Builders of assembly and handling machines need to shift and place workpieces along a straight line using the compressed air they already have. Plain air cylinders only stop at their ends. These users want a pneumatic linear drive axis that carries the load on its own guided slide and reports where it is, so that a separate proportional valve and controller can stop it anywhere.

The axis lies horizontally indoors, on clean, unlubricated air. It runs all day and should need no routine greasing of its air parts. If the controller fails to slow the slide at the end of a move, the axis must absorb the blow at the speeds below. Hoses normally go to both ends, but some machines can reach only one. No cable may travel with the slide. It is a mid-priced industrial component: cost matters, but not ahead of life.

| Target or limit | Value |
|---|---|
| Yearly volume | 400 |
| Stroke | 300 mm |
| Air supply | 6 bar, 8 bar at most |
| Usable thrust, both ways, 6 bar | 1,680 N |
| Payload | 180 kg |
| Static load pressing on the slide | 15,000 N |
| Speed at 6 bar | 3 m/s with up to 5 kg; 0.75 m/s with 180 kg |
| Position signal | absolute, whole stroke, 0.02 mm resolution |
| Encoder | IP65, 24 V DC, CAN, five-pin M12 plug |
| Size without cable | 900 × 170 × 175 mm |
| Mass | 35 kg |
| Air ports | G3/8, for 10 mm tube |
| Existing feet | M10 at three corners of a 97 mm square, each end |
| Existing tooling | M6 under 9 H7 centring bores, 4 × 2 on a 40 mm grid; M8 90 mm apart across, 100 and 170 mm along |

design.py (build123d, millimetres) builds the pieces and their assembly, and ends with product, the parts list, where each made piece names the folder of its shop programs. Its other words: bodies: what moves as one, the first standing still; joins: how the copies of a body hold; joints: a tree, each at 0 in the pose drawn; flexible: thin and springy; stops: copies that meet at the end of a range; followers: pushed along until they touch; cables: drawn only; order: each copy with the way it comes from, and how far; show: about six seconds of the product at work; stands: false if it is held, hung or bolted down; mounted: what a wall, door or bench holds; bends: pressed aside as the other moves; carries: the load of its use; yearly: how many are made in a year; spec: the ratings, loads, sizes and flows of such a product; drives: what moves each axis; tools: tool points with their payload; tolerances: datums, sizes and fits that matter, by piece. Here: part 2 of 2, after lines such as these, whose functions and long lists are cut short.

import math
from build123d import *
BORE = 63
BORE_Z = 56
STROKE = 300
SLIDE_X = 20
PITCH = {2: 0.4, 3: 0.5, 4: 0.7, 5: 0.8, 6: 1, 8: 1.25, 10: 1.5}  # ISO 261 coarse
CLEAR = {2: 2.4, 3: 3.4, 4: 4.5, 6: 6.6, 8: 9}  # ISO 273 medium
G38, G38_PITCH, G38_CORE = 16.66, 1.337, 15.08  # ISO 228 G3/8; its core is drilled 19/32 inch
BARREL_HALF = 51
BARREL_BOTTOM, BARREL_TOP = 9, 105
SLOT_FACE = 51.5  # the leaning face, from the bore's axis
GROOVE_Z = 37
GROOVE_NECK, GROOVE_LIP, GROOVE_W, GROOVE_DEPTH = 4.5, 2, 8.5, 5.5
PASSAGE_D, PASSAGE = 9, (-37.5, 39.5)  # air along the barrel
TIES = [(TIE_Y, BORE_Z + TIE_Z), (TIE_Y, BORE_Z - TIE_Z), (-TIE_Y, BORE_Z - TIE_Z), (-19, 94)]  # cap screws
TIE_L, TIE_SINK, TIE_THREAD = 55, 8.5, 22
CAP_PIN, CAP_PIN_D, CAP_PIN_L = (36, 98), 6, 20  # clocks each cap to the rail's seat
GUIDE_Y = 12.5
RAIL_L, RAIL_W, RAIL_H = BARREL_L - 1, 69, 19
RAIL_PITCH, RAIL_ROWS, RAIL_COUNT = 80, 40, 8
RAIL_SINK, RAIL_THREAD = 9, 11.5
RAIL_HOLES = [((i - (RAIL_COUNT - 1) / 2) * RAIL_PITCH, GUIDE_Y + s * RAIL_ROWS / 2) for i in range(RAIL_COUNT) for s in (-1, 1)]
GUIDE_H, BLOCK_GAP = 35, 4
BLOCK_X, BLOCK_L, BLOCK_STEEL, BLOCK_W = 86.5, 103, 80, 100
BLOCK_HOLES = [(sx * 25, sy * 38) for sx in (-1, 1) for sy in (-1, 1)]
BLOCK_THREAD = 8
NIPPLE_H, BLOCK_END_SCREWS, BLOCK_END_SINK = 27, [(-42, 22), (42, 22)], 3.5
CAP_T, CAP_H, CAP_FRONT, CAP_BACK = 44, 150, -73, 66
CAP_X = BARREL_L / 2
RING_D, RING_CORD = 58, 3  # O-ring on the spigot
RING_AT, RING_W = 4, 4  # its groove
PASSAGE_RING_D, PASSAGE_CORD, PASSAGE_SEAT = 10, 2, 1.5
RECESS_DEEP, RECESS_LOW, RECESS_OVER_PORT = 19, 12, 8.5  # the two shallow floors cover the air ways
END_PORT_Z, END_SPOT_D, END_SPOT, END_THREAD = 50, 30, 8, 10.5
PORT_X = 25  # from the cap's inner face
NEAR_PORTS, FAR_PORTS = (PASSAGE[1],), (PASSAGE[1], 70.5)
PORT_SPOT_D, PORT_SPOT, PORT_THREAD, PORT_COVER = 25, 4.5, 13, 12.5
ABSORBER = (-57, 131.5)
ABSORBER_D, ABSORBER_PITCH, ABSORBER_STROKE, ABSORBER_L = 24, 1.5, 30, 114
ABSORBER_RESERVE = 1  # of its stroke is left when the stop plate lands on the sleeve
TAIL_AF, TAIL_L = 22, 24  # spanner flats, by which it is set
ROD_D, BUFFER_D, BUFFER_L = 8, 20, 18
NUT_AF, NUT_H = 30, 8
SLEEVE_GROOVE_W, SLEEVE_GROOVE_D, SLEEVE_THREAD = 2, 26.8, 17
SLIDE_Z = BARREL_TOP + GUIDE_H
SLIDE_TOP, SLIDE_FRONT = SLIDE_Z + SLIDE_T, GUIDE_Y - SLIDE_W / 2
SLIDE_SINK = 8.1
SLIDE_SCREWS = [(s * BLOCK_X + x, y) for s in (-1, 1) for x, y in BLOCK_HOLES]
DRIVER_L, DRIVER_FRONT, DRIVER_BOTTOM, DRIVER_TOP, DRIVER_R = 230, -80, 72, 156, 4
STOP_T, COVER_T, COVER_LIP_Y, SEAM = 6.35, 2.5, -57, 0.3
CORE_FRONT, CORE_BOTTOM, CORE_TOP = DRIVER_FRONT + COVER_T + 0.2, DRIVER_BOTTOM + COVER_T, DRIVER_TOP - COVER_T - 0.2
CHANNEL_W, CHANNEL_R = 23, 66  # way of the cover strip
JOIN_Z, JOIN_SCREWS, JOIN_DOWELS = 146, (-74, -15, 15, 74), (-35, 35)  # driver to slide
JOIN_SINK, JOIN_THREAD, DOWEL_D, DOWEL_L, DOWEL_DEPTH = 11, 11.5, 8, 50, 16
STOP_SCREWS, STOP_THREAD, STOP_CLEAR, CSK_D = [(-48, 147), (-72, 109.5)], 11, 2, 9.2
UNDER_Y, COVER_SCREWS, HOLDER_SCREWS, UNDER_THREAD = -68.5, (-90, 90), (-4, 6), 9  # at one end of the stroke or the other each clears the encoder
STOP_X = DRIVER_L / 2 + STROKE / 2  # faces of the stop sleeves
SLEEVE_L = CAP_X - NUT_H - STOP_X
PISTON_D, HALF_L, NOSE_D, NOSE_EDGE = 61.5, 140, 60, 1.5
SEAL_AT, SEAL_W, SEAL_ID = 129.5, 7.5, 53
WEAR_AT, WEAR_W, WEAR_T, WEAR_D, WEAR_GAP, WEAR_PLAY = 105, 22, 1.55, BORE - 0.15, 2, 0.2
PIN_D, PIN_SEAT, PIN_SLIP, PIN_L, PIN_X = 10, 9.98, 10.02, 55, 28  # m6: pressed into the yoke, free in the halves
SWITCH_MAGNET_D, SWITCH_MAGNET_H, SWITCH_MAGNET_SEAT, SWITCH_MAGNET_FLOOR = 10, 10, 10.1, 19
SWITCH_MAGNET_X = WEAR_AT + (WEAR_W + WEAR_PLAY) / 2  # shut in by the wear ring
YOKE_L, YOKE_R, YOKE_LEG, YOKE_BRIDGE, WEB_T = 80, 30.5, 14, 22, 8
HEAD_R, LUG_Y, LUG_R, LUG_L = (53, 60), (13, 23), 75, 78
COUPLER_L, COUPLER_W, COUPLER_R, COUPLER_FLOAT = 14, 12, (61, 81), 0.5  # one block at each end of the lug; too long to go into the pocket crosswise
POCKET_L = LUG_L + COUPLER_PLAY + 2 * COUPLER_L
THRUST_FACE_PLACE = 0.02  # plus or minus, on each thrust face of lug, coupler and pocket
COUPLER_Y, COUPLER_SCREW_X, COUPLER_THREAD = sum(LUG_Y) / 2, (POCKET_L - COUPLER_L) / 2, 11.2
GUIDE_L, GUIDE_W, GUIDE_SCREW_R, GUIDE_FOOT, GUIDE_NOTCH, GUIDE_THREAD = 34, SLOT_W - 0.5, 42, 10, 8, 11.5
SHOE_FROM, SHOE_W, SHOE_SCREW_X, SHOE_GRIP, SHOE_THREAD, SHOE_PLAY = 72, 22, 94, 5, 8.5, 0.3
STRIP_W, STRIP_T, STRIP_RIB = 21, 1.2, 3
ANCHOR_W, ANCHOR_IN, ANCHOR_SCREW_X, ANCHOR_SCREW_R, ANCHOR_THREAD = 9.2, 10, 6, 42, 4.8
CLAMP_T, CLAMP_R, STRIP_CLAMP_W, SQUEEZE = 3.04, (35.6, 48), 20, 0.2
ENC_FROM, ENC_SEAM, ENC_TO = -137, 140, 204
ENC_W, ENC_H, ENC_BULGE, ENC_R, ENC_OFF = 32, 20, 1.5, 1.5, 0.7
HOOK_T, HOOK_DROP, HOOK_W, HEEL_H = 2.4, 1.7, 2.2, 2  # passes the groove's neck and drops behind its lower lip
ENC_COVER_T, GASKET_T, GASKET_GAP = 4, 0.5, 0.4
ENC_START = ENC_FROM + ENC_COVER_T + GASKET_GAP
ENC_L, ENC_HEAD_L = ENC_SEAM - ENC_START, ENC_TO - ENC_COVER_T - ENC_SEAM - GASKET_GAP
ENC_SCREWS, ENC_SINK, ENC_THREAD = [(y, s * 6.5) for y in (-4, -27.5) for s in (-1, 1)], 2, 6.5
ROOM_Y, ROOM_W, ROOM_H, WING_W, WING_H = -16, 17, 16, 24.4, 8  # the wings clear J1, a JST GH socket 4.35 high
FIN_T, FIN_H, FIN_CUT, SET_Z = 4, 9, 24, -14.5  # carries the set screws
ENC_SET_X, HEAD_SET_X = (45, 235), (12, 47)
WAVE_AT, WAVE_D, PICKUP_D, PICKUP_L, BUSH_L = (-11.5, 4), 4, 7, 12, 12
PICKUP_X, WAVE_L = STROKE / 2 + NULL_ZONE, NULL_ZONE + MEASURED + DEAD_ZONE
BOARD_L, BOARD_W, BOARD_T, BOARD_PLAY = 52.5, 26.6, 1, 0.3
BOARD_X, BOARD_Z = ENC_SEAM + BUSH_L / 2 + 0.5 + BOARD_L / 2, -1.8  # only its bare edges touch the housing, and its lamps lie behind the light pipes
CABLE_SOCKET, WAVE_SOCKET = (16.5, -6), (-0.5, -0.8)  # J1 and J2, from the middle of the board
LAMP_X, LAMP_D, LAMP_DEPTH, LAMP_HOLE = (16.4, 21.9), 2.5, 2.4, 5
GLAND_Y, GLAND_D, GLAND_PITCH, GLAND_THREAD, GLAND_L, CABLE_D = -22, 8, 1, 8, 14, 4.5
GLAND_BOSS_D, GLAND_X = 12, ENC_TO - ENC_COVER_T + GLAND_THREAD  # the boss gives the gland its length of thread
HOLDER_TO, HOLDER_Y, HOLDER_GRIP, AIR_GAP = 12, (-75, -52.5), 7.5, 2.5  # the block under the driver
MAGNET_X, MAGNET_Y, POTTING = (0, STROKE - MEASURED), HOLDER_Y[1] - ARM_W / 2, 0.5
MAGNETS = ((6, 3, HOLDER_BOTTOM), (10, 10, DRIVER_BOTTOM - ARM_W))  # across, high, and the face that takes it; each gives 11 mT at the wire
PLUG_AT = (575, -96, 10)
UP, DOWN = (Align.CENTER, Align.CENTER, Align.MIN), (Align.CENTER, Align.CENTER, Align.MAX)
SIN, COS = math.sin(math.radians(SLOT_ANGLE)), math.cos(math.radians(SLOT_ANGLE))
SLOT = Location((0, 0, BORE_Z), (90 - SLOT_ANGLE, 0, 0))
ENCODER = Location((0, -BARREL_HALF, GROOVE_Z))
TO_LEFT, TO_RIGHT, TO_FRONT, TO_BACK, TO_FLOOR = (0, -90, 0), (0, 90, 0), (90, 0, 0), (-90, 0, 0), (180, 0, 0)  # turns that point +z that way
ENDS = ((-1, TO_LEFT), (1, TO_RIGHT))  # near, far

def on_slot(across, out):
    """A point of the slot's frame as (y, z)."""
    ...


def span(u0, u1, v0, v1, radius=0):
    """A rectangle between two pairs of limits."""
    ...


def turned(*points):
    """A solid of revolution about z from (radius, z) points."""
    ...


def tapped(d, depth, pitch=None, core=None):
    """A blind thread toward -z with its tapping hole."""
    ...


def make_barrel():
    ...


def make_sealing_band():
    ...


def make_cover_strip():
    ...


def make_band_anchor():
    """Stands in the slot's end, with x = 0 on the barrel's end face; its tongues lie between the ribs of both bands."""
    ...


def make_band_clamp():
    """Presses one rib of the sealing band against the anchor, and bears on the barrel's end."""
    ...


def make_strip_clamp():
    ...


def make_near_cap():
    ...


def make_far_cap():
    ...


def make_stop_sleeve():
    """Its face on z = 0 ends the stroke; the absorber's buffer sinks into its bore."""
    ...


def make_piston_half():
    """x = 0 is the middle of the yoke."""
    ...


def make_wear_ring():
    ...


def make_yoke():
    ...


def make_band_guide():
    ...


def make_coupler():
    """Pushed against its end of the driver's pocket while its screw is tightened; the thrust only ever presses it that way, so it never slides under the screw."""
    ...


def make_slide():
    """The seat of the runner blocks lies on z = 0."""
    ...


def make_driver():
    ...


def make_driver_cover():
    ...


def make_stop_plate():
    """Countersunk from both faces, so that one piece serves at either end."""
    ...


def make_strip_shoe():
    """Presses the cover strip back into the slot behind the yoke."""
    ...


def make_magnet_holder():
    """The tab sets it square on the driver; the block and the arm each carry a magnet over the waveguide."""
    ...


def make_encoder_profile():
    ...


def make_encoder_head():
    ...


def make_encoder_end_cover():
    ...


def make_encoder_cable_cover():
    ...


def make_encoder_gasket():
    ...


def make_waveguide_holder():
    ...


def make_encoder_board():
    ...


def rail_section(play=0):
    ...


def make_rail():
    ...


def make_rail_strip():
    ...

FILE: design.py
def make_runner_block():
    with BuildPart() as block:
        with BuildSketch(Plane.YZ):
            add(span(-BLOCK_W / 2, BLOCK_W / 2, BLOCK_GAP, GUIDE_H))
            add(rail_section(0.1), mode=Mode.SUBTRACT)
        extrude(amount=BLOCK_STEEL / 2, both=True)
        with Locations(*((x, y, GUIDE_H) for x, y in BLOCK_HOLES)):
            add(tapped(8, BLOCK_THREAD), mode=Mode.SUBTRACT)
        with Locations(*(Location((s * BLOCK_STEEL / 2, y, z), way) for s, way in ENDS for y, z in BLOCK_END_SCREWS)):
            Hole(3 / 2, 6)
    return block.part


def make_block_end():
    """Ball return and wiper."""
    with BuildPart() as end:
        with BuildSketch(Plane.YZ.offset(BLOCK_STEEL / 2)):
            add(span(0.5 - BLOCK_W / 2, BLOCK_W / 2 - 0.5, BLOCK_GAP + 0.3, GUIDE_H - 0.3, 1.5))
            add(rail_section(0.1), mode=Mode.SUBTRACT)
        extrude(amount=(BLOCK_L - BLOCK_STEEL) / 2)
        with Locations(Location((BLOCK_L / 2, 0, NIPPLE_H), TO_RIGHT)):
            Hole(4 / 2, 6)
        with Locations(*(Location((BLOCK_L / 2, y, z), TO_RIGHT) for y, z in BLOCK_END_SCREWS)):
            CounterBoreHole(CLEAR[3] / 2, 3, BLOCK_END_SINK)
    return end.part


def make_grease_nipple():
    return turned((0, -4.5), (2, -4.5), (2, 0), (2.8, 0), (2.8, 1.4), (2, 2), (1.2, 2), (0, 1))


def make_absorber_body():
    """z = 0 is the buffer's face when it is pushed right in."""
    z0, r = BUFFER_L + 1, ABSORBER_D / 2
    z1, room = z0 + ABSORBER_L, z0 + 8
    with BuildPart() as body:
        add(turned((ROD_D / 2 + 0.05, z0), (r - 1, z0), (r, z0 + 1), (r, z1 - 1), (r - 1, z1), (0, z1), (0, room + 6 + ABSORBER_STROKE), (8, room + 6 + ABSORBER_STROKE), (8, room), (ROD_D / 2 + 0.05, room)))
        with Locations((0, 0, z1 - TAIL_L)), PolarLocations(TAIL_AF / 2 + 2, 6, 30):
            Box(4, ABSORBER_D, TAIL_L, align=UP, mode=Mode.SUBTRACT)
    return body.part


def make_absorber_rod():
    z0, z1 = BUFFER_L / 2 - ABSORBER_STROKE, BUFFER_L + 9
    return turned((0, z0), (ROD_D / 2, z0), (ROD_D / 2, z1), (7.95, z1), (7.95, z1 + 6), (0, z1 + 6))


def make_absorber_buffer():
    z, r = -ABSORBER_STROKE, BUFFER_D / 2
    with BuildPart() as buffer:
        add(turned((0, z), (r, z), (r, z + BUFFER_L), (ROD_D / 2, z + BUFFER_L), (ROD_D / 2, z + BUFFER_L / 2), (0, z + BUFFER_L / 2)))
        fillet(buffer.edges().filter_by(GeomType.CIRCLE).group_by(Axis.Z)[0], 1.5)
    return buffer.part


def make_nut(d, af, h):
    with BuildPart() as nut:
        with BuildSketch():
            RegularPolygon(af / 2, 6, major_radius=False)
        extrude(amount=h)
        add(turned((d / 2, 0), (af * 0.48, 0), (af * 0.6, af * 0.07), (af * 0.6, h - af * 0.07), (af * 0.48, h), (d / 2, h)), mode=Mode.INTERSECT)
    return nut.part


def socket(af, top, depth):
    with BuildPart() as key:
        with BuildSketch(Plane.XY.offset(top)):
            RegularPolygon(af / 2, 6, major_radius=False)
        extrude(amount=-depth)
    return key.part


def make_cap_screw(d, length):
    """ISO 4762."""
    head, af = {2: (3.8, 1.5), 3: (5.5, 2.5), 4: (7, 3), 6: (10, 5), 8: (13, 6)}[d]
    tip = 0.5 * PITCH[d]
    with BuildPart() as screw:
        add(turned((0, -length), (d / 2 - tip, -length), (d / 2, tip - length), (d / 2, 0), (head / 2, 0), (head / 2, 0.9 * d), (head / 2 - 0.09 * d, d), (0, d)))
        add(socket(af, d, 0.55 * d), mode=Mode.SUBTRACT)
    return screw.part


def make_sunk_screw(length):
    """ISO 10642, M4."""
    with BuildPart() as screw:
        add(turned((0, -length), (1.6, -length), (2, 0.4 - length), (2, -2.48), (4.48, 0), (0, 0)))
        add(socket(2.5, 0, 1.76), mode=Mode.SUBTRACT)
    return screw.part


def make_set_screw():
    """ISO 4026, M4 x 5."""
    with BuildPart() as screw:
        add(turned((0, -5), (1.55, -5), (2, -4.52), (2, 0), (0, 0)))
        add(socket(2, 0, 1.6), mode=Mode.SUBTRACT)
    return screw.part


def make_pin(d, length, edge):
    return turned((0, 0), (d / 2 - edge, 0), (d / 2, edge), (d / 2, length - edge), (d / 2 - edge, length), (0, length))


def make_pull_dowel():
    """ISO 8735; a screw in its M5 thread draws it out."""
    with BuildPart() as dowel:
        add(make_pin(DOWEL_D, DOWEL_L, 0.8))
        with Locations(Location((0, 0, 0), TO_FLOOR)):
            add(tapped(5, 8), mode=Mode.SUBTRACT)
    return dowel.part


def make_o_ring(bore, cord):
    with BuildPart() as ring:
        Torus((bore + cord) / 2, cord / 2)
    return ring.part


def make_piston_seal():
    """A U-cup, open toward +z; its lips are drawn as moulded, a little past the bore and the groove."""
    a, b, h = SEAL_ID / 2, BORE / 2, SEAL_W - 0.5
    return turned((a, 0), (b - 0.4, 0), (b - 0.2, 3), (b + 0.5, h - 0.7), (b, h), (b - 0.9, h), (b - 2, 3), (a + 2, 3), (a + 0.9, h), (a, h), (a - 0.3, h - 0.7), (a, 3))


def make_screw_plug():
    """DIN 908, G3/8."""
    r = G38 / 2
    with BuildPart() as plug:
        add(turned((0, -12), (r - 0.9, -12), (r, -11.1), (r, -2), (r - 1.1, -2), (r - 1.1, 0), (11, 0), (11, 2.5), (10.5, 3), (0, 3)))
        add(socket(8, 3, 7.5), mode=Mode.SUBTRACT)
    return plug.part


def make_sealing_ring():
    return turned((8.5, 0), (10.5, 0), (10.5, 1.5), (8.5, 1.5))


def make_fitting_body():
    r = G38 / 2
    with BuildPart() as body:
        add(turned((0, -8), (r - 0.8, -8), (r, -7.2), (r, 17.9), (7.8, 18.5), (0, 18.5)))
        add(socket(20, 6, 6))
        add(turned((0, -8), (4, -8), (4, 1), (5.1, 1), (5.1, 12.5), (6.5, 12.5), (6.5, 15), (6, 15), (6, 18.5), (0, 18.5)), mode=Mode.SUBTRACT)
    return body.part


def make_fitting_collar():
    return turned((5.1, 13), (5.95, 13), (6.45, 14.5), (6.45, 15), (5.95, 15), (5.95, 19.6), (7.5, 19.6), (7.5, 21.2), (7.2, 21.5), (5.1, 21.5))


def make_waveguide():
    """The sensing wire in its tube, with the pickup coil in its screen on z = 0 to PICKUP_L; the screen's shoulder carries the lead."""
    return turned((0, -WAVE_L), (WAVE_D / 2 - 0.4, -WAVE_L), (WAVE_D / 2, 0.4 - WAVE_L), (WAVE_D / 2, 0), (PICKUP_D / 2, 0), (PICKUP_D / 2, PICKUP_L), (0, PICKUP_L))


def make_gland():
    with BuildPart() as gland:
        add(turned((0, -GLAND_THREAD), (GLAND_D / 2, -GLAND_THREAD), (GLAND_D / 2, 4), (5, 4), (5, GLAND_L - 3), (3.5, GLAND_L), (0, GLAND_L)))
        add(socket(11, 2.5, 2.5))
        add(socket(11, 9, 5))
        Hole(CABLE_D / 2 + 0.05)
    return gland.part


def make_plug_body():
    """M12, A-coded, five pins."""
    with BuildPart() as body:
        add(turned((4.35, 0.4), (5, 0.4), (5, 14.1), (9.5, 14.1), (9.5, 45), (8.7, 45), (8.7, 55), (3.25, 55), (3.25, 43), (0, 43), (0, 9), (4.35, 9)))
        with Locations((0, 0, 1.5)):
            Cylinder(0.5, 8, align=UP)
            with PolarLocations(2.75, 4, 45):
                Cylinder(0.5, 8, align=UP)
        with Locations((0, 4.35, 0.4)):  # the key
            Box(0.7, 0.5, 9, align=UP)
    return body.part


def make_plug_ring():
    with BuildPart() as ring:
        add(turned((5.1, 0), (5.6, 0), (6, 0.4), (6, 8.5), (10, 8.5), (10, 14), (5.1, 14)))
        with Locations((0, 0, 8.5)), PolarLocations(10, 24, 7.5):
            Box(0.7, 0.7, 5.5, align=UP, mode=Mode.SUBTRACT)
    return ring.part


MOVING = Location((SLIDE_X, 0, 0))
PISTON = MOVING * SLOT
FLIPS = (Location((0, 0, 0), (0, 0, 180)), Location())  # toward the near end, toward the far end
ANCHORS = [SLOT * flip * Location((CAP_X, 0, 0)) for flip in FLIPS]
BLOCKS = [Location((SLIDE_X + s * BLOCK_X, GUIDE_Y, BARREL_TOP)) for s, _ in ENDS]
STOPS = [Location((s * STOP_X, *ABSORBER), way) for s, way in ENDS]
ABSORBERS = [place * Location((0, 0, ABSORBER_RESERVE)) for place in STOPS]
PORTS = [(s * (CAP_X + PORT_X), z) for s, heights in ((-1, NEAR_PORTS), (1, FAR_PORTS)) for z in heights]
FITTINGS = [Location((s * (CAP_X + CAP_T - END_SPOT), 0, END_PORT_Z), way) for s, way in ENDS]

if __name__ == "__main__":
    half, wear_ring, piston_seal, band_guide, strip_shoe = make_piston_half(), make_wear_ring(), make_piston_seal(), make_band_guide(), make_strip_shoe()
    anchor, band_clamp, strip_clamp, stop_plate, sleeve = make_band_anchor(), make_band_clamp(), make_strip_clamp(), make_stop_plate(), make_stop_sleeve()
    block, block_end, nipple, gasket, bush = make_runner_block(), make_block_end(), make_grease_nipple(), make_encoder_gasket(), make_waveguide_holder()
    absorber, rod, buffer, lock_nut = make_absorber_body(), make_absorber_rod(), make_absorber_buffer(), make_nut(ABSORBER_D, NUT_AF, NUT_H)
    plug, plug_ring, fitting, collar = make_screw_plug(), make_sealing_ring(), make_fitting_body(), make_fitting_collar()
    spigot_ring, passage_ring = make_o_ring(RING_D, RING_CORD), make_o_ring(PASSAGE_RING_D, PASSAGE_CORD)
    m8x55, m8x16, m6x20, m6x35 = make_cap_screw(8, TIE_L), make_cap_screw(8, 16), make_cap_screw(6, 20), make_cap_screw(6, 35)
    m4x30, m4x20, m4x16, m4x12, m4x10, m3x12, m3x8, m2x8 = (make_cap_screw(d, n) for d, n in ((4, 30), (4, 20), (4, 16), (4, 12), (4, 10), (3, 12), (3, 8), (2, 8)))
    sunk, set_screw, m4_nut = make_sunk_screw(16), make_set_screw(), make_nut(4, 7, 3.2)
    pin, dowel, switch_magnet, light_pipe = make_pin(PIN_D, PIN_L, 1), make_pull_dowel(), make_pin(SWITCH_MAGNET_D, SWITCH_MAGNET_H, 0.15), make_pin(LAMP_D, LAMP_DEPTH, 0.2)
    cap_pin, coupler = make_pin(CAP_PIN_D, CAP_PIN_L, 0.6), make_coupler()
    position_magnet, arm_magnet = (Location((x, MAGNET_Y, face + POTTING)) * make_pin(d, high, 0.1) for x, (d, high, face) in zip(MAGNET_X, MAGNETS))
    jaw = ANCHOR_W / 2 + CLAMP_T
    assembly = Compound(children=[
        Location() * make_barrel(),  # Barrel-1
        Location((-CAP_X, 0, 0)) * make_near_cap(),  # Near cap-1
        Location((CAP_X, 0, 0)) * make_far_cap(),  # Far cap-1
        *[Location((s * (CAP_X + CAP_T - TIE_SINK), y, z), way) * m8x55 for s, way in ENDS for y, z in TIES],  # Cap screw
        *[Location((s * (CAP_X - CAP_PIN_L / 2), *CAP_PIN), way) * cap_pin for s, way in ENDS],  # Cap pin
        *[Location((s * (CAP_X - RING_AT - RING_W / 2), 0, BORE_Z), way) * spigot_ring for s, way in ENDS],  # Spigot O-ring
        *[Location((s * (CAP_X + PASSAGE_SEAT / 2), *PASSAGE), way) * passage_ring for s, way in ENDS],  # Passage O-ring
        *[Location((x, CAP_FRONT + PORT_SPOT, z), TO_FRONT) * plug_ring for x, z in PORTS],  # Plug sealing ring
        *[Location((x, CAP_FRONT + PORT_SPOT - 1.5, z), TO_FRONT) * plug for x, z in PORTS],  # Port plug
        *[place * fitting for place in FITTINGS],  # Air fitting
        *[place * collar for place in FITTINGS],  # Fitting collar
        *[place * absorber for place in ABSORBERS],  # Shock absorber
        *[place * rod for place in ABSORBERS],  # Absorber rod
        *[place * buffer for place in ABSORBERS],  # Absorber buffer
        *[place * Location((0, 0, SLEEVE_L), (0, 0, 15)) * lock_nut for place in STOPS],  # Lock nut
        *[place * sleeve for place in STOPS],  # Stop sleeve
        Location((0, GUIDE_Y, BARREL_TOP)) * make_rail(),  # Rail-1
        *[Location((x, y, BARREL_TOP + RAIL_H - RAIL_SINK)) * m6x20 for x, y in RAIL_HOLES],  # Rail screw
        Location((0, GUIDE_Y, BARREL_TOP + RAIL_H)) * make_rail_strip(),  # Rail strip-1
        SLOT * make_sealing_band(),  # Sealing band-1
        SLOT * make_cover_strip(),  # Cover strip-1
        *[place * anchor for place in ANCHORS],  # Band anchor
        *[place * Location((ANCHOR_SCREW_X, y, ANCHOR_SCREW_R), TO_FRONT) * band_clamp for place in ANCHORS for y in (-ANCHOR_W / 2, jaw)],  # Band clamp
        *[place * Location((ANCHOR_SCREW_X, -s * jaw, ANCHOR_SCREW_R), way) * m4x20 for place, s, way in zip(ANCHORS, (1, -1), (TO_FRONT, TO_BACK))],  # Band clamp screw
        *[place * Location((ANCHOR_SCREW_X, s * jaw, ANCHOR_SCREW_R), way) * m4_nut for place, s, way in zip(ANCHORS, (1, -1), (TO_BACK, TO_FRONT))],  # Band clamp nut
        *[place * Location((ANCHOR_SCREW_X, 0, SLOT_FACE + STRIP_T - SQUEEZE)) * strip_clamp for place in ANCHORS],  # Strip clamp
        *[place * Location((ANCHOR_SCREW_X, 0, SLOT_FACE + STRIP_T - SQUEEZE + CLAMP_T)) * m3x8 for place in ANCHORS],  # Strip clamp screw
        PISTON * make_yoke(),  # Yoke-1
        *[PISTON * flip * half for flip in FLIPS],  # Piston half
        *[PISTON * Location((s * PIN_X, PIN_L / 2, 0), TO_FRONT) * pin for s, _ in ENDS],  # Piston pin
        *[PISTON * flip * Location((WEAR_AT + WEAR_PLAY / 2, 0, 0), TO_RIGHT) * Rot(0, 0, 90) * wear_ring for flip in FLIPS],  # Wear ring
        *[PISTON * flip * Location((SEAL_AT, 0, 0), TO_RIGHT) * piston_seal for flip in FLIPS],  # Piston seal
        *[PISTON * Location((s * SWITCH_MAGNET_X, 0, -SWITCH_MAGNET_FLOOR), TO_FLOOR) * switch_magnet for s, _ in ENDS],  # Switch magnet
        *[PISTON * flip * band_guide for flip in FLIPS],  # Band guide
        *[PISTON * Location((s * (YOKE_L / 2 + GUIDE_FOOT), 0, GUIDE_SCREW_R), way) * m4x20 for s, way in ENDS],  # Band guide screw
        *[place * block for place in BLOCKS],  # Runner block
        *[place * flip * block_end for place in BLOCKS for flip in FLIPS],  # Block end
        *[place * flip * Location((BLOCK_L / 2 - BLOCK_END_SINK, y, z), TO_RIGHT) * m3x12 for place in BLOCKS for flip in FLIPS for y, z in BLOCK_END_SCREWS],  # Block end screw
        *[place * Location((s * BLOCK_L / 2, 0, NIPPLE_H), way) * nipple for place, (s, way) in zip(BLOCKS, ENDS)],  # Grease nipple
        Location((SLIDE_X, GUIDE_Y, SLIDE_Z)) * make_slide(),  # Slide-1
        *[Location((SLIDE_X + x, GUIDE_Y + y, SLIDE_TOP - SLIDE_SINK)) * m8x16 for x, y in SLIDE_SCREWS],  # Slide screw
        MOVING * make_driver(),  # Driver-1
        *[PISTON * Location((s * COUPLER_SCREW_X, COUPLER_Y, 0)) * coupler for s, _ in ENDS],  # Coupler
        *[PISTON * Location((s * COUPLER_SCREW_X, COUPLER_Y, COUPLER_R[0]), TO_FLOOR) * m4x30 for s, _ in ENDS],  # Coupler screw
        *[PISTON * flip * strip_shoe for flip in FLIPS],  # Strip shoe
        *[PISTON * Location((s * SHOE_SCREW_X, 0, CHANNEL_R - SHOE_GRIP), TO_FLOOR) * m4x12 for s, _ in ENDS],  # Shoe screw
        *[MOVING * Location((s * (DRIVER_L - STOP_T) / 2, 0, 0)) * stop_plate for s, _ in ENDS],  # Stop plate
        *[MOVING * Location((s * (DRIVER_L / 2 - CSK_D / 2 + 4.48), y, z), way) * sunk for s, way in ENDS for y, z in STOP_SCREWS],  # Stop plate screw
        *[MOVING * Location((x, CORE_FRONT + 0.5, JOIN_Z), TO_BACK) * dowel for x in JOIN_DOWELS],  # Driver dowel
        *[MOVING * Location((x, CORE_FRONT + JOIN_SINK, JOIN_Z), TO_FRONT) * m6x35 for x in JOIN_SCREWS],  # Driver screw
        MOVING * make_driver_cover(),  # Driver cover-1
        *[MOVING * Location((x, UNDER_Y, DRIVER_BOTTOM), TO_FLOOR) * m4x10 for x in COVER_SCREWS],  # Cover screw
        MOVING * make_magnet_holder(),  # Magnet holder-1
        *[MOVING * Location((x, UNDER_Y, DRIVER_BOTTOM - HOLDER_GRIP), TO_FLOOR) * m4x16 for x in HOLDER_SCREWS],  # Holder screw
        MOVING * position_magnet,  # Position magnet-1
        MOVING * arm_magnet,  # Arm magnet-1
        ENCODER * Location((ENC_START, 0, 0)) * make_encoder_profile(),  # Encoder profile-1
        ENCODER * Location((ENC_SEAM, 0, 0)) * make_encoder_head(),  # Encoder head-1
        ENCODER * Location((ENC_FROM + ENC_COVER_T, 0, 0)) * make_encoder_end_cover(),  # Encoder end cover-1
        ENCODER * Location((ENC_TO - ENC_COVER_T, 0, 0)) * make_encoder_cable_cover(),  # Encoder cable cover-1
        *[ENCODER * Location((x, 0, 0)) * gasket for x in (ENC_START - GASKET_GAP / 2, ENC_SEAM + ENC_HEAD_L + GASKET_GAP / 2)],  # Encoder gasket
        *[ENCODER * Location((x, y, z), way) * m2x8 for x, way in ((ENC_FROM + ENC_SINK, TO_LEFT), (ENC_TO - ENC_SINK, TO_RIGHT)) for y, z in ENC_SCREWS],  # Encoder screw
        *[ENCODER * Location((x0 + x, -5, SET_Z), TO_FRONT) * set_screw for x0, xs in ((ENC_START, ENC_SET_X), (ENC_SEAM, HEAD_SET_X)) for x in xs],  # Encoder set screw
        *[ENCODER * Location((x, 0, 0)) * bush for x in (ENC_START + BUSH_L / 2, ENC_SEAM)],  # Waveguide holder
        ENCODER * Location((PICKUP_X, *WAVE_AT), TO_RIGHT) * make_waveguide(),  # Waveguide-1
        ENCODER * Location((BOARD_X, ROOM_Y, BOARD_Z)) * make_encoder_board(),  # Encoder board-1
        *[ENCODER * Location((ENC_SEAM + x, -ENC_W, 0), TO_BACK) * light_pipe for x in LAMP_X],  # Light pipe
        ENCODER * Location((GLAND_X, GLAND_Y, 0), TO_RIGHT) * make_gland(),  # Cable gland-1
        Location(PLUG_AT, TO_LEFT) * make_plug_body(),  # Cable plug-1
        Location(PLUG_AT, TO_LEFT) * make_plug_ring(),  # Plug ring-1
    ])


def copies(name, first, last=None):
    """Name-1 to Name-first, or Name-first to Name-last."""
    return [f"{name}-{k}" for k in (range(first, last + 1) if last else range(1, first + 1))]


def made(folder, material, finish, **more):
    return {"folder": folder, "material": material, "finish": finish, **more}


def thread(male, d, pitch, a, b):
    return {"male": male, "d": d, "pitch": pitch, "from": list(a), "to": list(b)}


def thrust_faces(length, y, z):
    return [{"at": [s * length / 2, y, z], "place": THRUST_FACE_PLACE} for s, _ in ENDS]


def put(names, way, travel):
    return {"put": [names] if isinstance(names, str) else names, "from": list(way), "travel": travel}


LEFT, RIGHT, FRONT, ABOVE, BELOW = (-1, 0, 0), (1, 0, 0), (0, -1, 0), (0, 0, 1), (0, 0, -1)
OUT, IN, ACROSS, BENEATH = (0, -COS, SIN), (0, COS, -SIN), (0, SIN, COS), (0, -SIN, -COS)
SIDES = ((1, LEFT), (2, RIGHT))
GUIDE = "wide profile rail and two runner blocks, size 35, rail 69 x 19 for a cover strip, 29.8 kN each"
DAMPER = "hydraulic shock absorber M24 x 1.5, 30 mm stroke, 130 J a stroke, for 10 to 200 kg, self-adjusting, spring return"
FITTING = "quick-connect air union G3/8 for 10 mm tube, short form, with sealing ring, 10 bar"
M12_PLUG = "circular cable plug M12 A, 5 pins, straight, 60 V, 4 A"
ANODISED, NICKEL, BLACK = "#d6d7d9 anodised aluminium", "#e2e3e5 matt nickel", "black plastic"
THRUST, PEAK = (round(bar / 10 * math.pi * BORE ** 2 / 4) for bar in (6, 8))
CABLE_Y, CABLE_Z = GLAND_Y - BARREL_HALF, GROOVE_Z
BOARD_Y, BOARD_TOP = ROOM_Y - BARREL_HALF, GROOVE_Z + BOARD_Z + BOARD_T
THRUST_R = (COUPLER_R[0] + LUG_R) / 2
HOOK_LIFT = (GROOVE_NECK - HOOK_T + HOOK_DROP) / 2


def waveguide_lead(side):
    """From the pickup's shoulder to J2."""
    out = [PICKUP_X, WAVE_AT[0] - BARREL_HALF - 2.7, GROOVE_Z + WAVE_AT[1] + 0.5 * side]
    socket_at = [BOARD_X + WAVE_SOCKET[0] + 2, BOARD_Y + WAVE_SOCKET[1] + side, BOARD_TOP + 1.5]
    return {"d": 0.9, "finish": "black rubber", "through": [["frame", point, [-1, 0, 0]] for point in (out, socket_at)]}


def cable_core(k):
    """From the end of the sheath, in the gland, to its pin of J1."""
    sheath = [GLAND_X - GLAND_THREAD / 2, CABLE_Y + k, CABLE_Z]
    socket_at = [BOARD_X + CABLE_SOCKET[0] + 2, BOARD_Y + CABLE_SOCKET[1] + 1.25 * k, BOARD_TOP + 2]
    return {"d": 0.9, "finish": "black rubber", "through": [["frame", point, [-1, 0, 0]] for point in (sheath, socket_at)]}


product = {
    "name": "Rodless pneumatic linear axis, 63 mm bore, with ball guide and displacement encoder",
    "yearly": 400,
    "pieces": {
        "Barrel": made("barrel", "aluminium 6063-T6", "#c8c9cb anodised aluminium"),
        "Near cap": made("near_cap", "aluminium 6061-T6", ANODISED, threads=[thread(False, ABSORBER_D, ABSORBER_PITCH, (0, *ABSORBER), (RECESS_DEEP - CAP_T, *ABSORBER))]),
        "Far cap": made("far_cap", "aluminium 6061-T6", ANODISED, threads=[thread(False, ABSORBER_D, ABSORBER_PITCH, (0, *ABSORBER), (CAP_T - RECESS_DEEP, *ABSORBER))]),
        "Stop sleeve": made("stop_sleeve", "steel C45", NICKEL, threads=[thread(False, ABSORBER_D, ABSORBER_PITCH, (0, 0, SLEEVE_L - SLEEVE_THREAD), (0, 0, SLEEVE_L))]),
        "Band anchor": made("band_anchor", "aluminium 6061-T6", "aluminium"),
        "Band clamp": made("band_clamp", "mild steel S235", "blackened steel"),
        "Strip clamp": made("strip_clamp", "mild steel S235", "blackened steel"),
        "Yoke": made("yoke", "aluminium 6061-T6", "aluminium"),
        "Piston half": made("piston_half", "aluminium 6061-T6", "#8b8d88 anodised aluminium"),
        "Wear ring": made("wear_ring", "acetal (POM)", "white plastic", flexible=True),
        "Band guide": made("band_guide", "acetal (POM)", "white plastic"),
        "Coupler": made("coupler", "brass C360", "brass"),
        "Strip shoe": made("strip_shoe", "acetal (POM)", BLACK),
        "Slide": made("slide", "steel C45", NICKEL),
        "Driver": made("driver", "aluminium 6061-T6", ANODISED),
        "Driver cover": made("driver_cover", "aluminium 6063-T6", ANODISED),
        "Stop plate": made("stop_plate", "stainless steel 304", "stainless steel"),
        "Magnet holder": made("magnet_holder", "ABS", BLACK),
        "Encoder profile": made("encoder_profile", "aluminium 6063-T6", ANODISED),
        "Encoder head": made("encoder_head", "aluminium 6063-T6", ANODISED),
        "Encoder end cover": made("encoder_end_cover", "acetal (POM)", BLACK),
        "Encoder cable cover": made("encoder_cable_cover", "aluminium 6061-T6", "black anodised aluminium"),
        "Encoder gasket": made("encoder_gasket", "rubber NBR", "black rubber"),
        "Waveguide holder": made("waveguide_holder", "ABS", BLACK),
        "Encoder board": made("encoder_board", "FR4", "green"),
        "Rail": {"bought": GUIDE, "material": "bearing steel", "finish": "#454547 paint", "grams": 5900},
        "Runner block": {"bought": GUIDE, "material": "bearing steel", "finish": "blackened steel", "grams": 1020,
                         "threads": [thread(False, 8, PITCH[8], (x, y, GUIDE_H), (x, y, GUIDE_H - BLOCK_THREAD)) for x, y in BLOCK_HOLES]
                         + [thread(False, 3, PITCH[3], (s * BLOCK_STEEL / 2, y, z), (s * (BLOCK_STEEL / 2 - 6), y, z)) for s, _ in ENDS for y, z in BLOCK_END_SCREWS]},
        "Block end": {"bought": GUIDE, "material": "pom", "finish": BLACK, "grams": 35, "threads": [thread(False, 4, PITCH[4], (BLOCK_L / 2, 0, NIPPLE_H), (BLOCK_L / 2 - 6, 0, NIPPLE_H))]},
        "Block end screw": {"bought": "ISO4762 M3x12"},
        "Grease nipple": {"bought": "funnel-type grease nipple M4", "material": "steel", "finish": "zinc steel", "grams": 1, "threads": [thread(True, 4, PITCH[4], (0, 0, 0), (0, 0, -4.5))]},
        "Rail strip": {"bought": "self-adhesive steel cover strip for a 69 mm rail, 60 x 0.3", "material": "spring steel", "finish": "#505052 paint", "grams": 86, "flexible": True},
        "Shock absorber": {"bought": DAMPER, "material": "steel", "finish": "chrome", "grams": 240,
                           "threads": [thread(True, ABSORBER_D, ABSORBER_PITCH, (0, 0, BUFFER_L + 1), (0, 0, BUFFER_L + 1 + ABSORBER_L - TAIL_L))]},
        "Absorber rod": {"bought": DAMPER, "material": "steel", "finish": "chrome", "grams": 28},
        "Absorber buffer": {"bought": DAMPER, "material": "pom", "finish": "white plastic", "grams": 7},
        "Lock nut": {"bought": "hex lock nut M24x1.5, 30 across flats, 8 high", "material": "steel", "finish": NICKEL, "grams": 25,
                     "threads": [thread(False, ABSORBER_D, ABSORBER_PITCH, (0, 0, 0), (0, 0, NUT_H))]},
        # A seal maker extrudes both bands to these sections, and delivers them cut to length, the strip with its two holes punched
        "Sealing band": {"bought": "inner sealing band for a slotted 63 mm cylinder, extruded polyurethane 54 Shore D, 20 wide, cut to length", "material": "TPU", "finish": "black rubber", "grams": 52},
        "Cover strip": {"bought": "outer cover band for a slotted 63 mm cylinder, extruded polyurethane, 21 wide, cut to length and punched", "material": "TPU", "finish": "#2e2e30 rubber", "grams": 24},
        "Piston seal": {"bought": "pneumatic piston lip seal 63 x 53 x 7, polyurethane u-cup, 16 bar", "material": "TPU", "finish": "#2f6fb0 rubber", "grams": 6},
        "Spigot O-ring": {"bought": "ORING 58x3", "material": "rubber NBR"},
        "Passage O-ring": {"bought": "ORING 10x2", "material": "rubber NBR"},
        "Port plug": {"bought": "screw plug DIN908 G3/8, steel, hexagon socket 8", "material": "mild steel S235", "finish": "zinc steel", "grams": 24.6,
                      "threads": [thread(True, G38, G38_PITCH, (0, 0, -2), (0, 0, -12))]},
        "Plug sealing ring": {"bought": "flat sealing ring DIN 7603 17 x 21 x 1.5, soft aluminium, for G 3/8", "material": "aluminium 1050-H14", "finish": "aluminium", "grams": 0.5},
        "Air fitting": {"bought": FITTING, "material": "brass", "finish": "#b4b5b7 nickel", "grams": 34, "threads": [thread(True, G38, G38_PITCH, (0, 0, 0), (0, 0, -8))]},
        "Fitting collar": {"bought": FITTING, "material": "pom", "finish": "#1d5a78 plastic", "grams": 0.4},
        "Switch magnet": {"bought": "MAGNET 10x10"},
        "Position magnet": {"bought": "MAGNET 6x3"},
        "Arm magnet": {"bought": "MAGNET 10x10"},
        "Piston pin": {"bought": "ISO2338 10x55"},
        "Cap pin": {"bought": "ISO2338 6x20"},
        "Driver dowel": {"bought": "pull dowel pin ISO 8735, 8 m6 x 50, hardened, tapped M5", "material": "steel", "finish": "steel", "grams": 18},
        "Cap screw": {"bought": "ISO4762 M8x55", "finish": "zinc steel"},
        "Slide screw": {"bought": "ISO4762 M8x16", "finish": "zinc steel"},
        "Rail screw": {"bought": "ISO4762 M6x20"},
        "Driver screw": {"bought": "ISO4762 M6x35"},
        "Band clamp screw": {"bought": "ISO4762 M4x20", "finish": "blackened steel"},
        "Band clamp nut": {"bought": "ISO4032 M4", "finish": "blackened steel"},
        "Band guide screw": {"bought": "ISO4762 M4x20"},
        "Coupler screw": {"bought": "ISO4762 M4x30"},
        "Holder screw": {"bought": "ISO4762 M4x16"},
        "Shoe screw": {"bought": "ISO4762 M4x12"},
        "Cover screw": {"bought": "ISO4762 M4x10"},
        "Strip clamp screw": {"bought": "ISO4762 M3x8", "finish": "blackened steel"},
        "Encoder screw": {"bought": "ISO4762 M2x8", "finish": "zinc steel"},
        "Stop plate screw": {"bought": "ISO10642 M4x16", "finish": "zinc steel"},
        "Encoder set screw": {"bought": "ISO4026 M4x5"},
        "Waveguide": {"bought": "magnetostrictive position sensor core, 225 mm measuring length, null zone 36, dead zone 57, 4 mm tube, pickup in a mu-metal screen, two twisted pairs", "material": "brass", "finish": "brass", "grams": 16},
        "Light pipe": {"bought": "light pipe 2.5 x 2.4", "material": "PC", "finish": "#3c4440 plastic", "grams": 0.02},
        "Cable gland": {"bought": "cable gland M8 x 1, cable 3 to 5 mm, nylon, IP68", "material": "PA6", "finish": BLACK, "grams": 2, "threads": [thread(True, GLAND_D, GLAND_PITCH, (0, 0, 0), (0, 0, -GLAND_THREAD))]},
        "Cable plug": {"bought": M12_PLUG, "material": "pa66", "finish": BLACK, "grams": 9.4},

        "Plug ring": {"bought": M12_PLUG, "material": "brass", "finish": "nickel", "grams": 13.5},
    },
    "bodies": {
        "frame": ["Barrel-1"],
        "slide": ["Slide-1", "Driver-1", "Driver cover-1", "Yoke-1", "Magnet holder-1", "Position magnet-1", "Arm magnet-1", *copies("Slide screw", 8), *copies("Block end", 4), *copies("Block end screw", 8), *copies("Stop plate screw", 4), *copies("Driver screw", 4),
                  *(c for name in ("Runner block", "Grease nipple", "Coupler", "Coupler screw", "Strip shoe", "Shoe screw", "Stop plate", "Driver dowel", "Cover screw", "Holder screw",
                                   "Piston half", "Piston pin", "Wear ring", "Piston seal", "Switch magnet", "Band guide", "Band guide screw") for c in copies(name, 2))],
        "near rod": ["Absorber rod-1", "Absorber buffer-1"],
        "far rod": ["Absorber rod-2", "Absorber buffer-2"],
    },
    "joins": [
        ["Rail strip-1", "Rail-1", "glue"],
        ["Position magnet-1", "Magnet holder-1", "glue"], ["Arm magnet-1", "Magnet holder-1", "glue"],  # potted
        ["Encoder board-1", "Encoder head-1", "glue"],  # bedded in neutral silicone along both slots
        ["Cap pin-1", "Near cap-1", "press"], ["Cap pin-2", "Far cap-1", "press"],
        ["Encoder head-1", "Encoder profile-1", "glue"], ["Waveguide holder-2", "Encoder head-1", "glue"],  # the second holder is the spigot of this sealed seam
        ["Waveguide holder-1", "Encoder profile-1", "glue"], ["Waveguide holder-2", "Encoder profile-1", "glue"],
        ["Waveguide-1", "Waveguide holder-2", "glue"],  # its tip floats in the first holder
        *(join for k in (1, 2) for join in (
            [f"Fitting collar-{k}", f"Air fitting-{k}", "snap"], [f"Piston pin-{k}", "Yoke-1", "press"], [f"Driver dowel-{k}", "Slide-1", "press"], [f"Light pipe-{k}", "Encoder head-1", "glue"])),
    ],
    "joints": [
        {"name": "stroke", "type": "slide", "on": "frame", "moves": "slide", "at": [SLIDE_X, GUIDE_Y, BARREL_TOP + RAIL_H], "axis": [1, 0, 0], "range": [-STROKE / 2 - SLIDE_X, STROKE / 2 - SLIDE_X]},
        *({"name": f"{end} absorber", "type": "slide", "on": "frame", "moves": f"{end} rod", "at": [s * STOP_X, *ABSORBER], "axis": [s, 0, 0], "range": [0, ABSORBER_STROKE]} for end, s in (("near", -1), ("far", 1))),
    ],
    "stops": [{"joint": "stroke", "at": s * STROKE / 2 - SLIDE_X, "between": [f"Stop plate-{k}", f"Stop sleeve-{k}"]} for k, s in ((1, -1), (2, 1))],
    "followers": [{"joint": f"{end} absorber", "between": [f"Absorber buffer-{k}", f"Stop plate-{k}"], "toward": -1} for k, end in ((1, "near"), (2, "far"))],
    "bends": [
        *(["Sealing band-1", c] for name in ("Piston half", "Band guide", "Wear ring", "Piston seal") for c in copies(name, 2)),
        *(["Cover strip-1", c] for name in ("Band guide", "Strip shoe") for c in copies(name, 2)),
        ["Sealing band-1", "Yoke-1"], *(["Cover strip-1", c] for c in ("Yoke-1", *copies("Shoe screw", 2), *copies("Stop plate", 2))),
    ],
    "drives": [{"joint": "stroke", "by": ["Barrel-1", "Piston half-1"], "rated": THRUST, "peak": PEAK, "speed": 3000, "brake": False}],
    "tools": [{"on": "Slide-1", "at": [SLIDE_X, GUIDE_Y, SLIDE_TOP], "payload_kg": 180}],
    # Supply: 24 V DC, 0.05 A, from the positioning controller (a unit of its own) through the M12 plug and the grey cable to J1 of the encoder board; CAN H and L return in the same cable.
    # The board takes it through a 0.1 A fuse, a reverse diode and a surge clamp.
    # 3.3 V, 0.1 A, from the board's step-down converter: controller, timer, CAN transceiver, echo amplifier, comparator and both lamps. 12 V, 2 mA, from a Zener diode: the pulse transistor's gate driver.
    # Waveguide: its pulse loop and its pickup coil hang on J2 by its own two pairs of wires.
    # The piston has no electric drive: air at 6 bar comes through the two G3/8 fittings from a proportional valve, which the machine's stop button cuts and vents.
    # No part is live above 24 V; the barrel and the caps are earthed with the machine that they are bolted to.
    "cables": [
        {"d": CABLE_D, "finish": "#9a9a9c rubber", "through": [
            ["frame", [GLAND_X - GLAND_THREAD / 2, CABLE_Y, CABLE_Z], [1, 0, 0]], ["frame", [GLAND_X + GLAND_L, CABLE_Y, CABLE_Z], [1, 0, 0]], ["frame", [258, CABLE_Y, CABLE_Z - 1], [1, 0, 0]],
            ["frame", [300, PLUG_AT[1], CABLE_Z - 1], [1, 0, 0]], ["frame", [455, PLUG_AT[1], CABLE_Z - 2], [1, 0, 0]], ["frame", [PLUG_AT[0] - 55, *PLUG_AT[1:]], [1, 0, 0]], ["frame", [PLUG_AT[0] - 43, *PLUG_AT[1:]], [1, 0, 0]]]},
        *(cable_core(k) for k in (-1.5, -0.5, 0.5, 1.5)),
        waveguide_lead(-1), waveguide_lead(1),  # one pair of wires for the pulse and one for the pickup
    ],
    "order": [
        {"put": ["Barrel-1"]},
        put("Rail-1", ABOVE, 30), put(copies("Rail screw", 2 * RAIL_COUNT), ABOVE, 40), put("Rail strip-1", ABOVE, 10),
        *({"group": f"half {k}", "steps": [
            {"put": [f"Piston half-{k}"]}, put(f"Switch magnet-{k}", IN, 12), put(f"Wear ring-{k}", way, 40), put(f"Piston seal-{k}", way, 15)]} for k, way in SIDES),
        {"group": "piston", "steps": [  # the band is laid into the open yoke on the bench, and the halves are pinned in under it
            {"put": ["Yoke-1"]},
            *(step for k, way in SIDES for step in (put(f"Band guide-{k}", way, 10), put(f"Band guide screw-{k}", way, 50))),
            put("Sealing band-1", IN, 60), put("@half 1", IN, 50), put("@half 2", IN, 50), put(copies("Piston pin", 2), ACROSS, 65)]},
        put("@piston", LEFT, 640),  # greased; piston and band go in together, through a tapered sleeve that closes the seals' lips
        *(step for k, way in SIDES for step in (
            {"group": f"block {k}", "steps": [  # a block comes with its ends fitted and its balls in, and runs onto the rail from a dummy
                {"put": [f"Runner block-{k}", *copies("Block end", 2 * k - 1, 2 * k)]},
                put(copies("Block end screw", 4 * k - 3, 4 * k - 2), LEFT, 20), put(copies("Block end screw", 4 * k - 1, 4 * k), RIGHT, 20), put(f"Grease nipple-{k}", way, 10)]},
            put(f"@block {k}", way, 300))),
        put("Slide-1", ABOVE, 40), put(copies("Slide screw", 8), ABOVE, 30),
        put("Band anchor-1", LEFT, 25), put("Band anchor-2", RIGHT, 25),
        put("Cover strip-1", OUT, 40),
        {"group": "driver", "steps": [
            {"put": ["Driver-1"]}, put(copies("Coupler", 2), IN, 30), put(copies("Coupler screw", 2), IN, 35), put(copies("Strip shoe", 2), IN, 30), put(copies("Shoe screw", 2), IN, 30),
            *(step for k, way in SIDES for step in (put(f"Stop plate-{k}", way, 10), put(copies("Stop plate screw", 2 * k - 1, 2 * k), way, 25)))]},
        put("@driver", OUT, 50), put(copies("Driver dowel", 2), FRONT, 60), put(copies("Driver screw", 4), FRONT, 55),
        put("Driver cover-1", FRONT, 45), put(copies("Cover screw", 2), BELOW, 15),
        {"group": "magnet", "steps": [{"put": ["Magnet holder-1"]}, put(["Position magnet-1", "Arm magnet-1"], BELOW, 25)]},
        put("@magnet", FRONT, 30), put(copies("Holder screw", 2), BELOW, 35),
        put(["Band clamp-1", "Band clamp-4"], ACROSS, 20), put(["Band clamp-2", "Band clamp-3"], BENEATH, 20),
        put(copies("Band clamp screw", 2), ACROSS, 30), put(copies("Band clamp nut", 2), BENEATH, 10),
        put(copies("Strip clamp", 2), OUT, 10), put(copies("Strip clamp screw", 2), OUT, 15),
        {"group": "encoder", "steps": [
            {"put": ["Encoder profile-1"]}, put("Waveguide holder-1", LEFT, 15), put("Waveguide holder-2", RIGHT, 10),
            put("Encoder gasket-1", LEFT, 5), put("Encoder end cover-1", LEFT, 10), put(copies("Encoder screw", 4), LEFT, 12),
            put("Encoder head-1", RIGHT, 25), put(copies("Light pipe", 2), FRONT, 8), put(["Waveguide-1", "Encoder board-1"], RIGHT, 335),  # plugged together first
            put("Encoder gasket-2", RIGHT, 5), put("Encoder cable cover-1", RIGHT, 10), put(copies("Encoder screw", 5, 8), RIGHT, 12), put("Cable gland-1", RIGHT, 12)]},
        {"put": ["@encoder"], "path": [[0, 0, HOOK_LIFT], [0, -45, 0]]}, put(copies("Encoder set screw", 4), FRONT, 10),
        *(step for k, way, cap in ((1, LEFT, "Near"), (2, RIGHT, "Far")) for step in (
            {"group": f"cap {k}", "steps": [{"put": [f"{cap} cap-1"]}, put(f"Cap pin-{k}", [-v for v in way], 15), put([f"Spigot O-ring-{k}", f"Passage O-ring-{k}"], [-v for v in way], 20)]},
            put(f"@cap {k}", way, 30), put(copies("Cap screw", 4 * k - 3, 4 * k), way, 70),
            put([f"Shock absorber-{k}", f"Absorber rod-{k}", f"Absorber buffer-{k}"], way, 120),
            put(f"Lock nut-{k}", [-v for v in way], 75), put(f"Stop sleeve-{k}", [-v for v in way], 66),
            put([f"Air fitting-{k}", f"Fitting collar-{k}"], way, 20))),
        put(copies("Plug sealing ring", 3), FRONT, 10), put(copies("Port plug", 3), FRONT, 20),
        put(["Cable plug-1", "Plug ring-1"], RIGHT, 20),
    ],
    "show": [
        {"move": {"stroke": STROKE / 2 - SLIDE_X}, "seconds": 1.1}, {"move": {"stroke": -STROKE / 2 - SLIDE_X}, "seconds": 1.7},
        {"move": {"stroke": -70}, "seconds": 0.9}, {"move": {"stroke": 70}, "seconds": 1.1}, {"move": {"stroke": 0}, "seconds": 0.9},
    ],
    "stands": False, "mounted": ["Near cap-1", "Far cap-1"],  # bolted down by feet on the caps' M10 threads; the feet are sold apart
    "carries": [{"on": ["Slide-1"], "newtons": 1770}],
    "tolerances": {
        "Barrel": {"features": [{"at": [0, 0, BORE_Z - BORE / 2], "size": "H9", "ra": 0.4}]},  # over its hard film
        "Yoke": {"features": thrust_faces(LUG_L, COUPLER_Y, THRUST_R)},
        "Coupler": {"features": thrust_faces(COUPLER_L, 0, THRUST_R)},
        "Driver": {"features": thrust_faces(POCKET_L, *on_slot(COUPLER_Y, THRUST_R))},
    },
    "spec": {
        "grams": 29700, "volts": 24, "ip": 65,
        "mates": [["Near cap-1", "G3/8"], ["Far cap-1", "G3/8"], ["Near cap-1", "M10"], ["Far cap-1", "M10"], ["Slide-1", "M8"], ["Slide-1", "M6"]],
        "work": [{"drive": "stroke", "by": "fluid", "out": "stroke", "travel": STROKE, "newtons": round(0.9 * THRUST), "rated": THRUST}],
        "loads": [{"in": "Barrel-1", "bar": 8}, {"joint": "stroke", "newtons": PEAK}, {"on": "Slide-1", "newtons": 15000, "way": [0, 0, -1]}],
        "flows": [{"of": "air", "bar": 6, "in": [s * (CAP_X + CAP_T), 0, END_PORT_Z], "out": [SLIDE_X + s * (HALF_L + 10), 0, BORE_Z], "bore": 8} for s, _ in ENDS],
    },
}
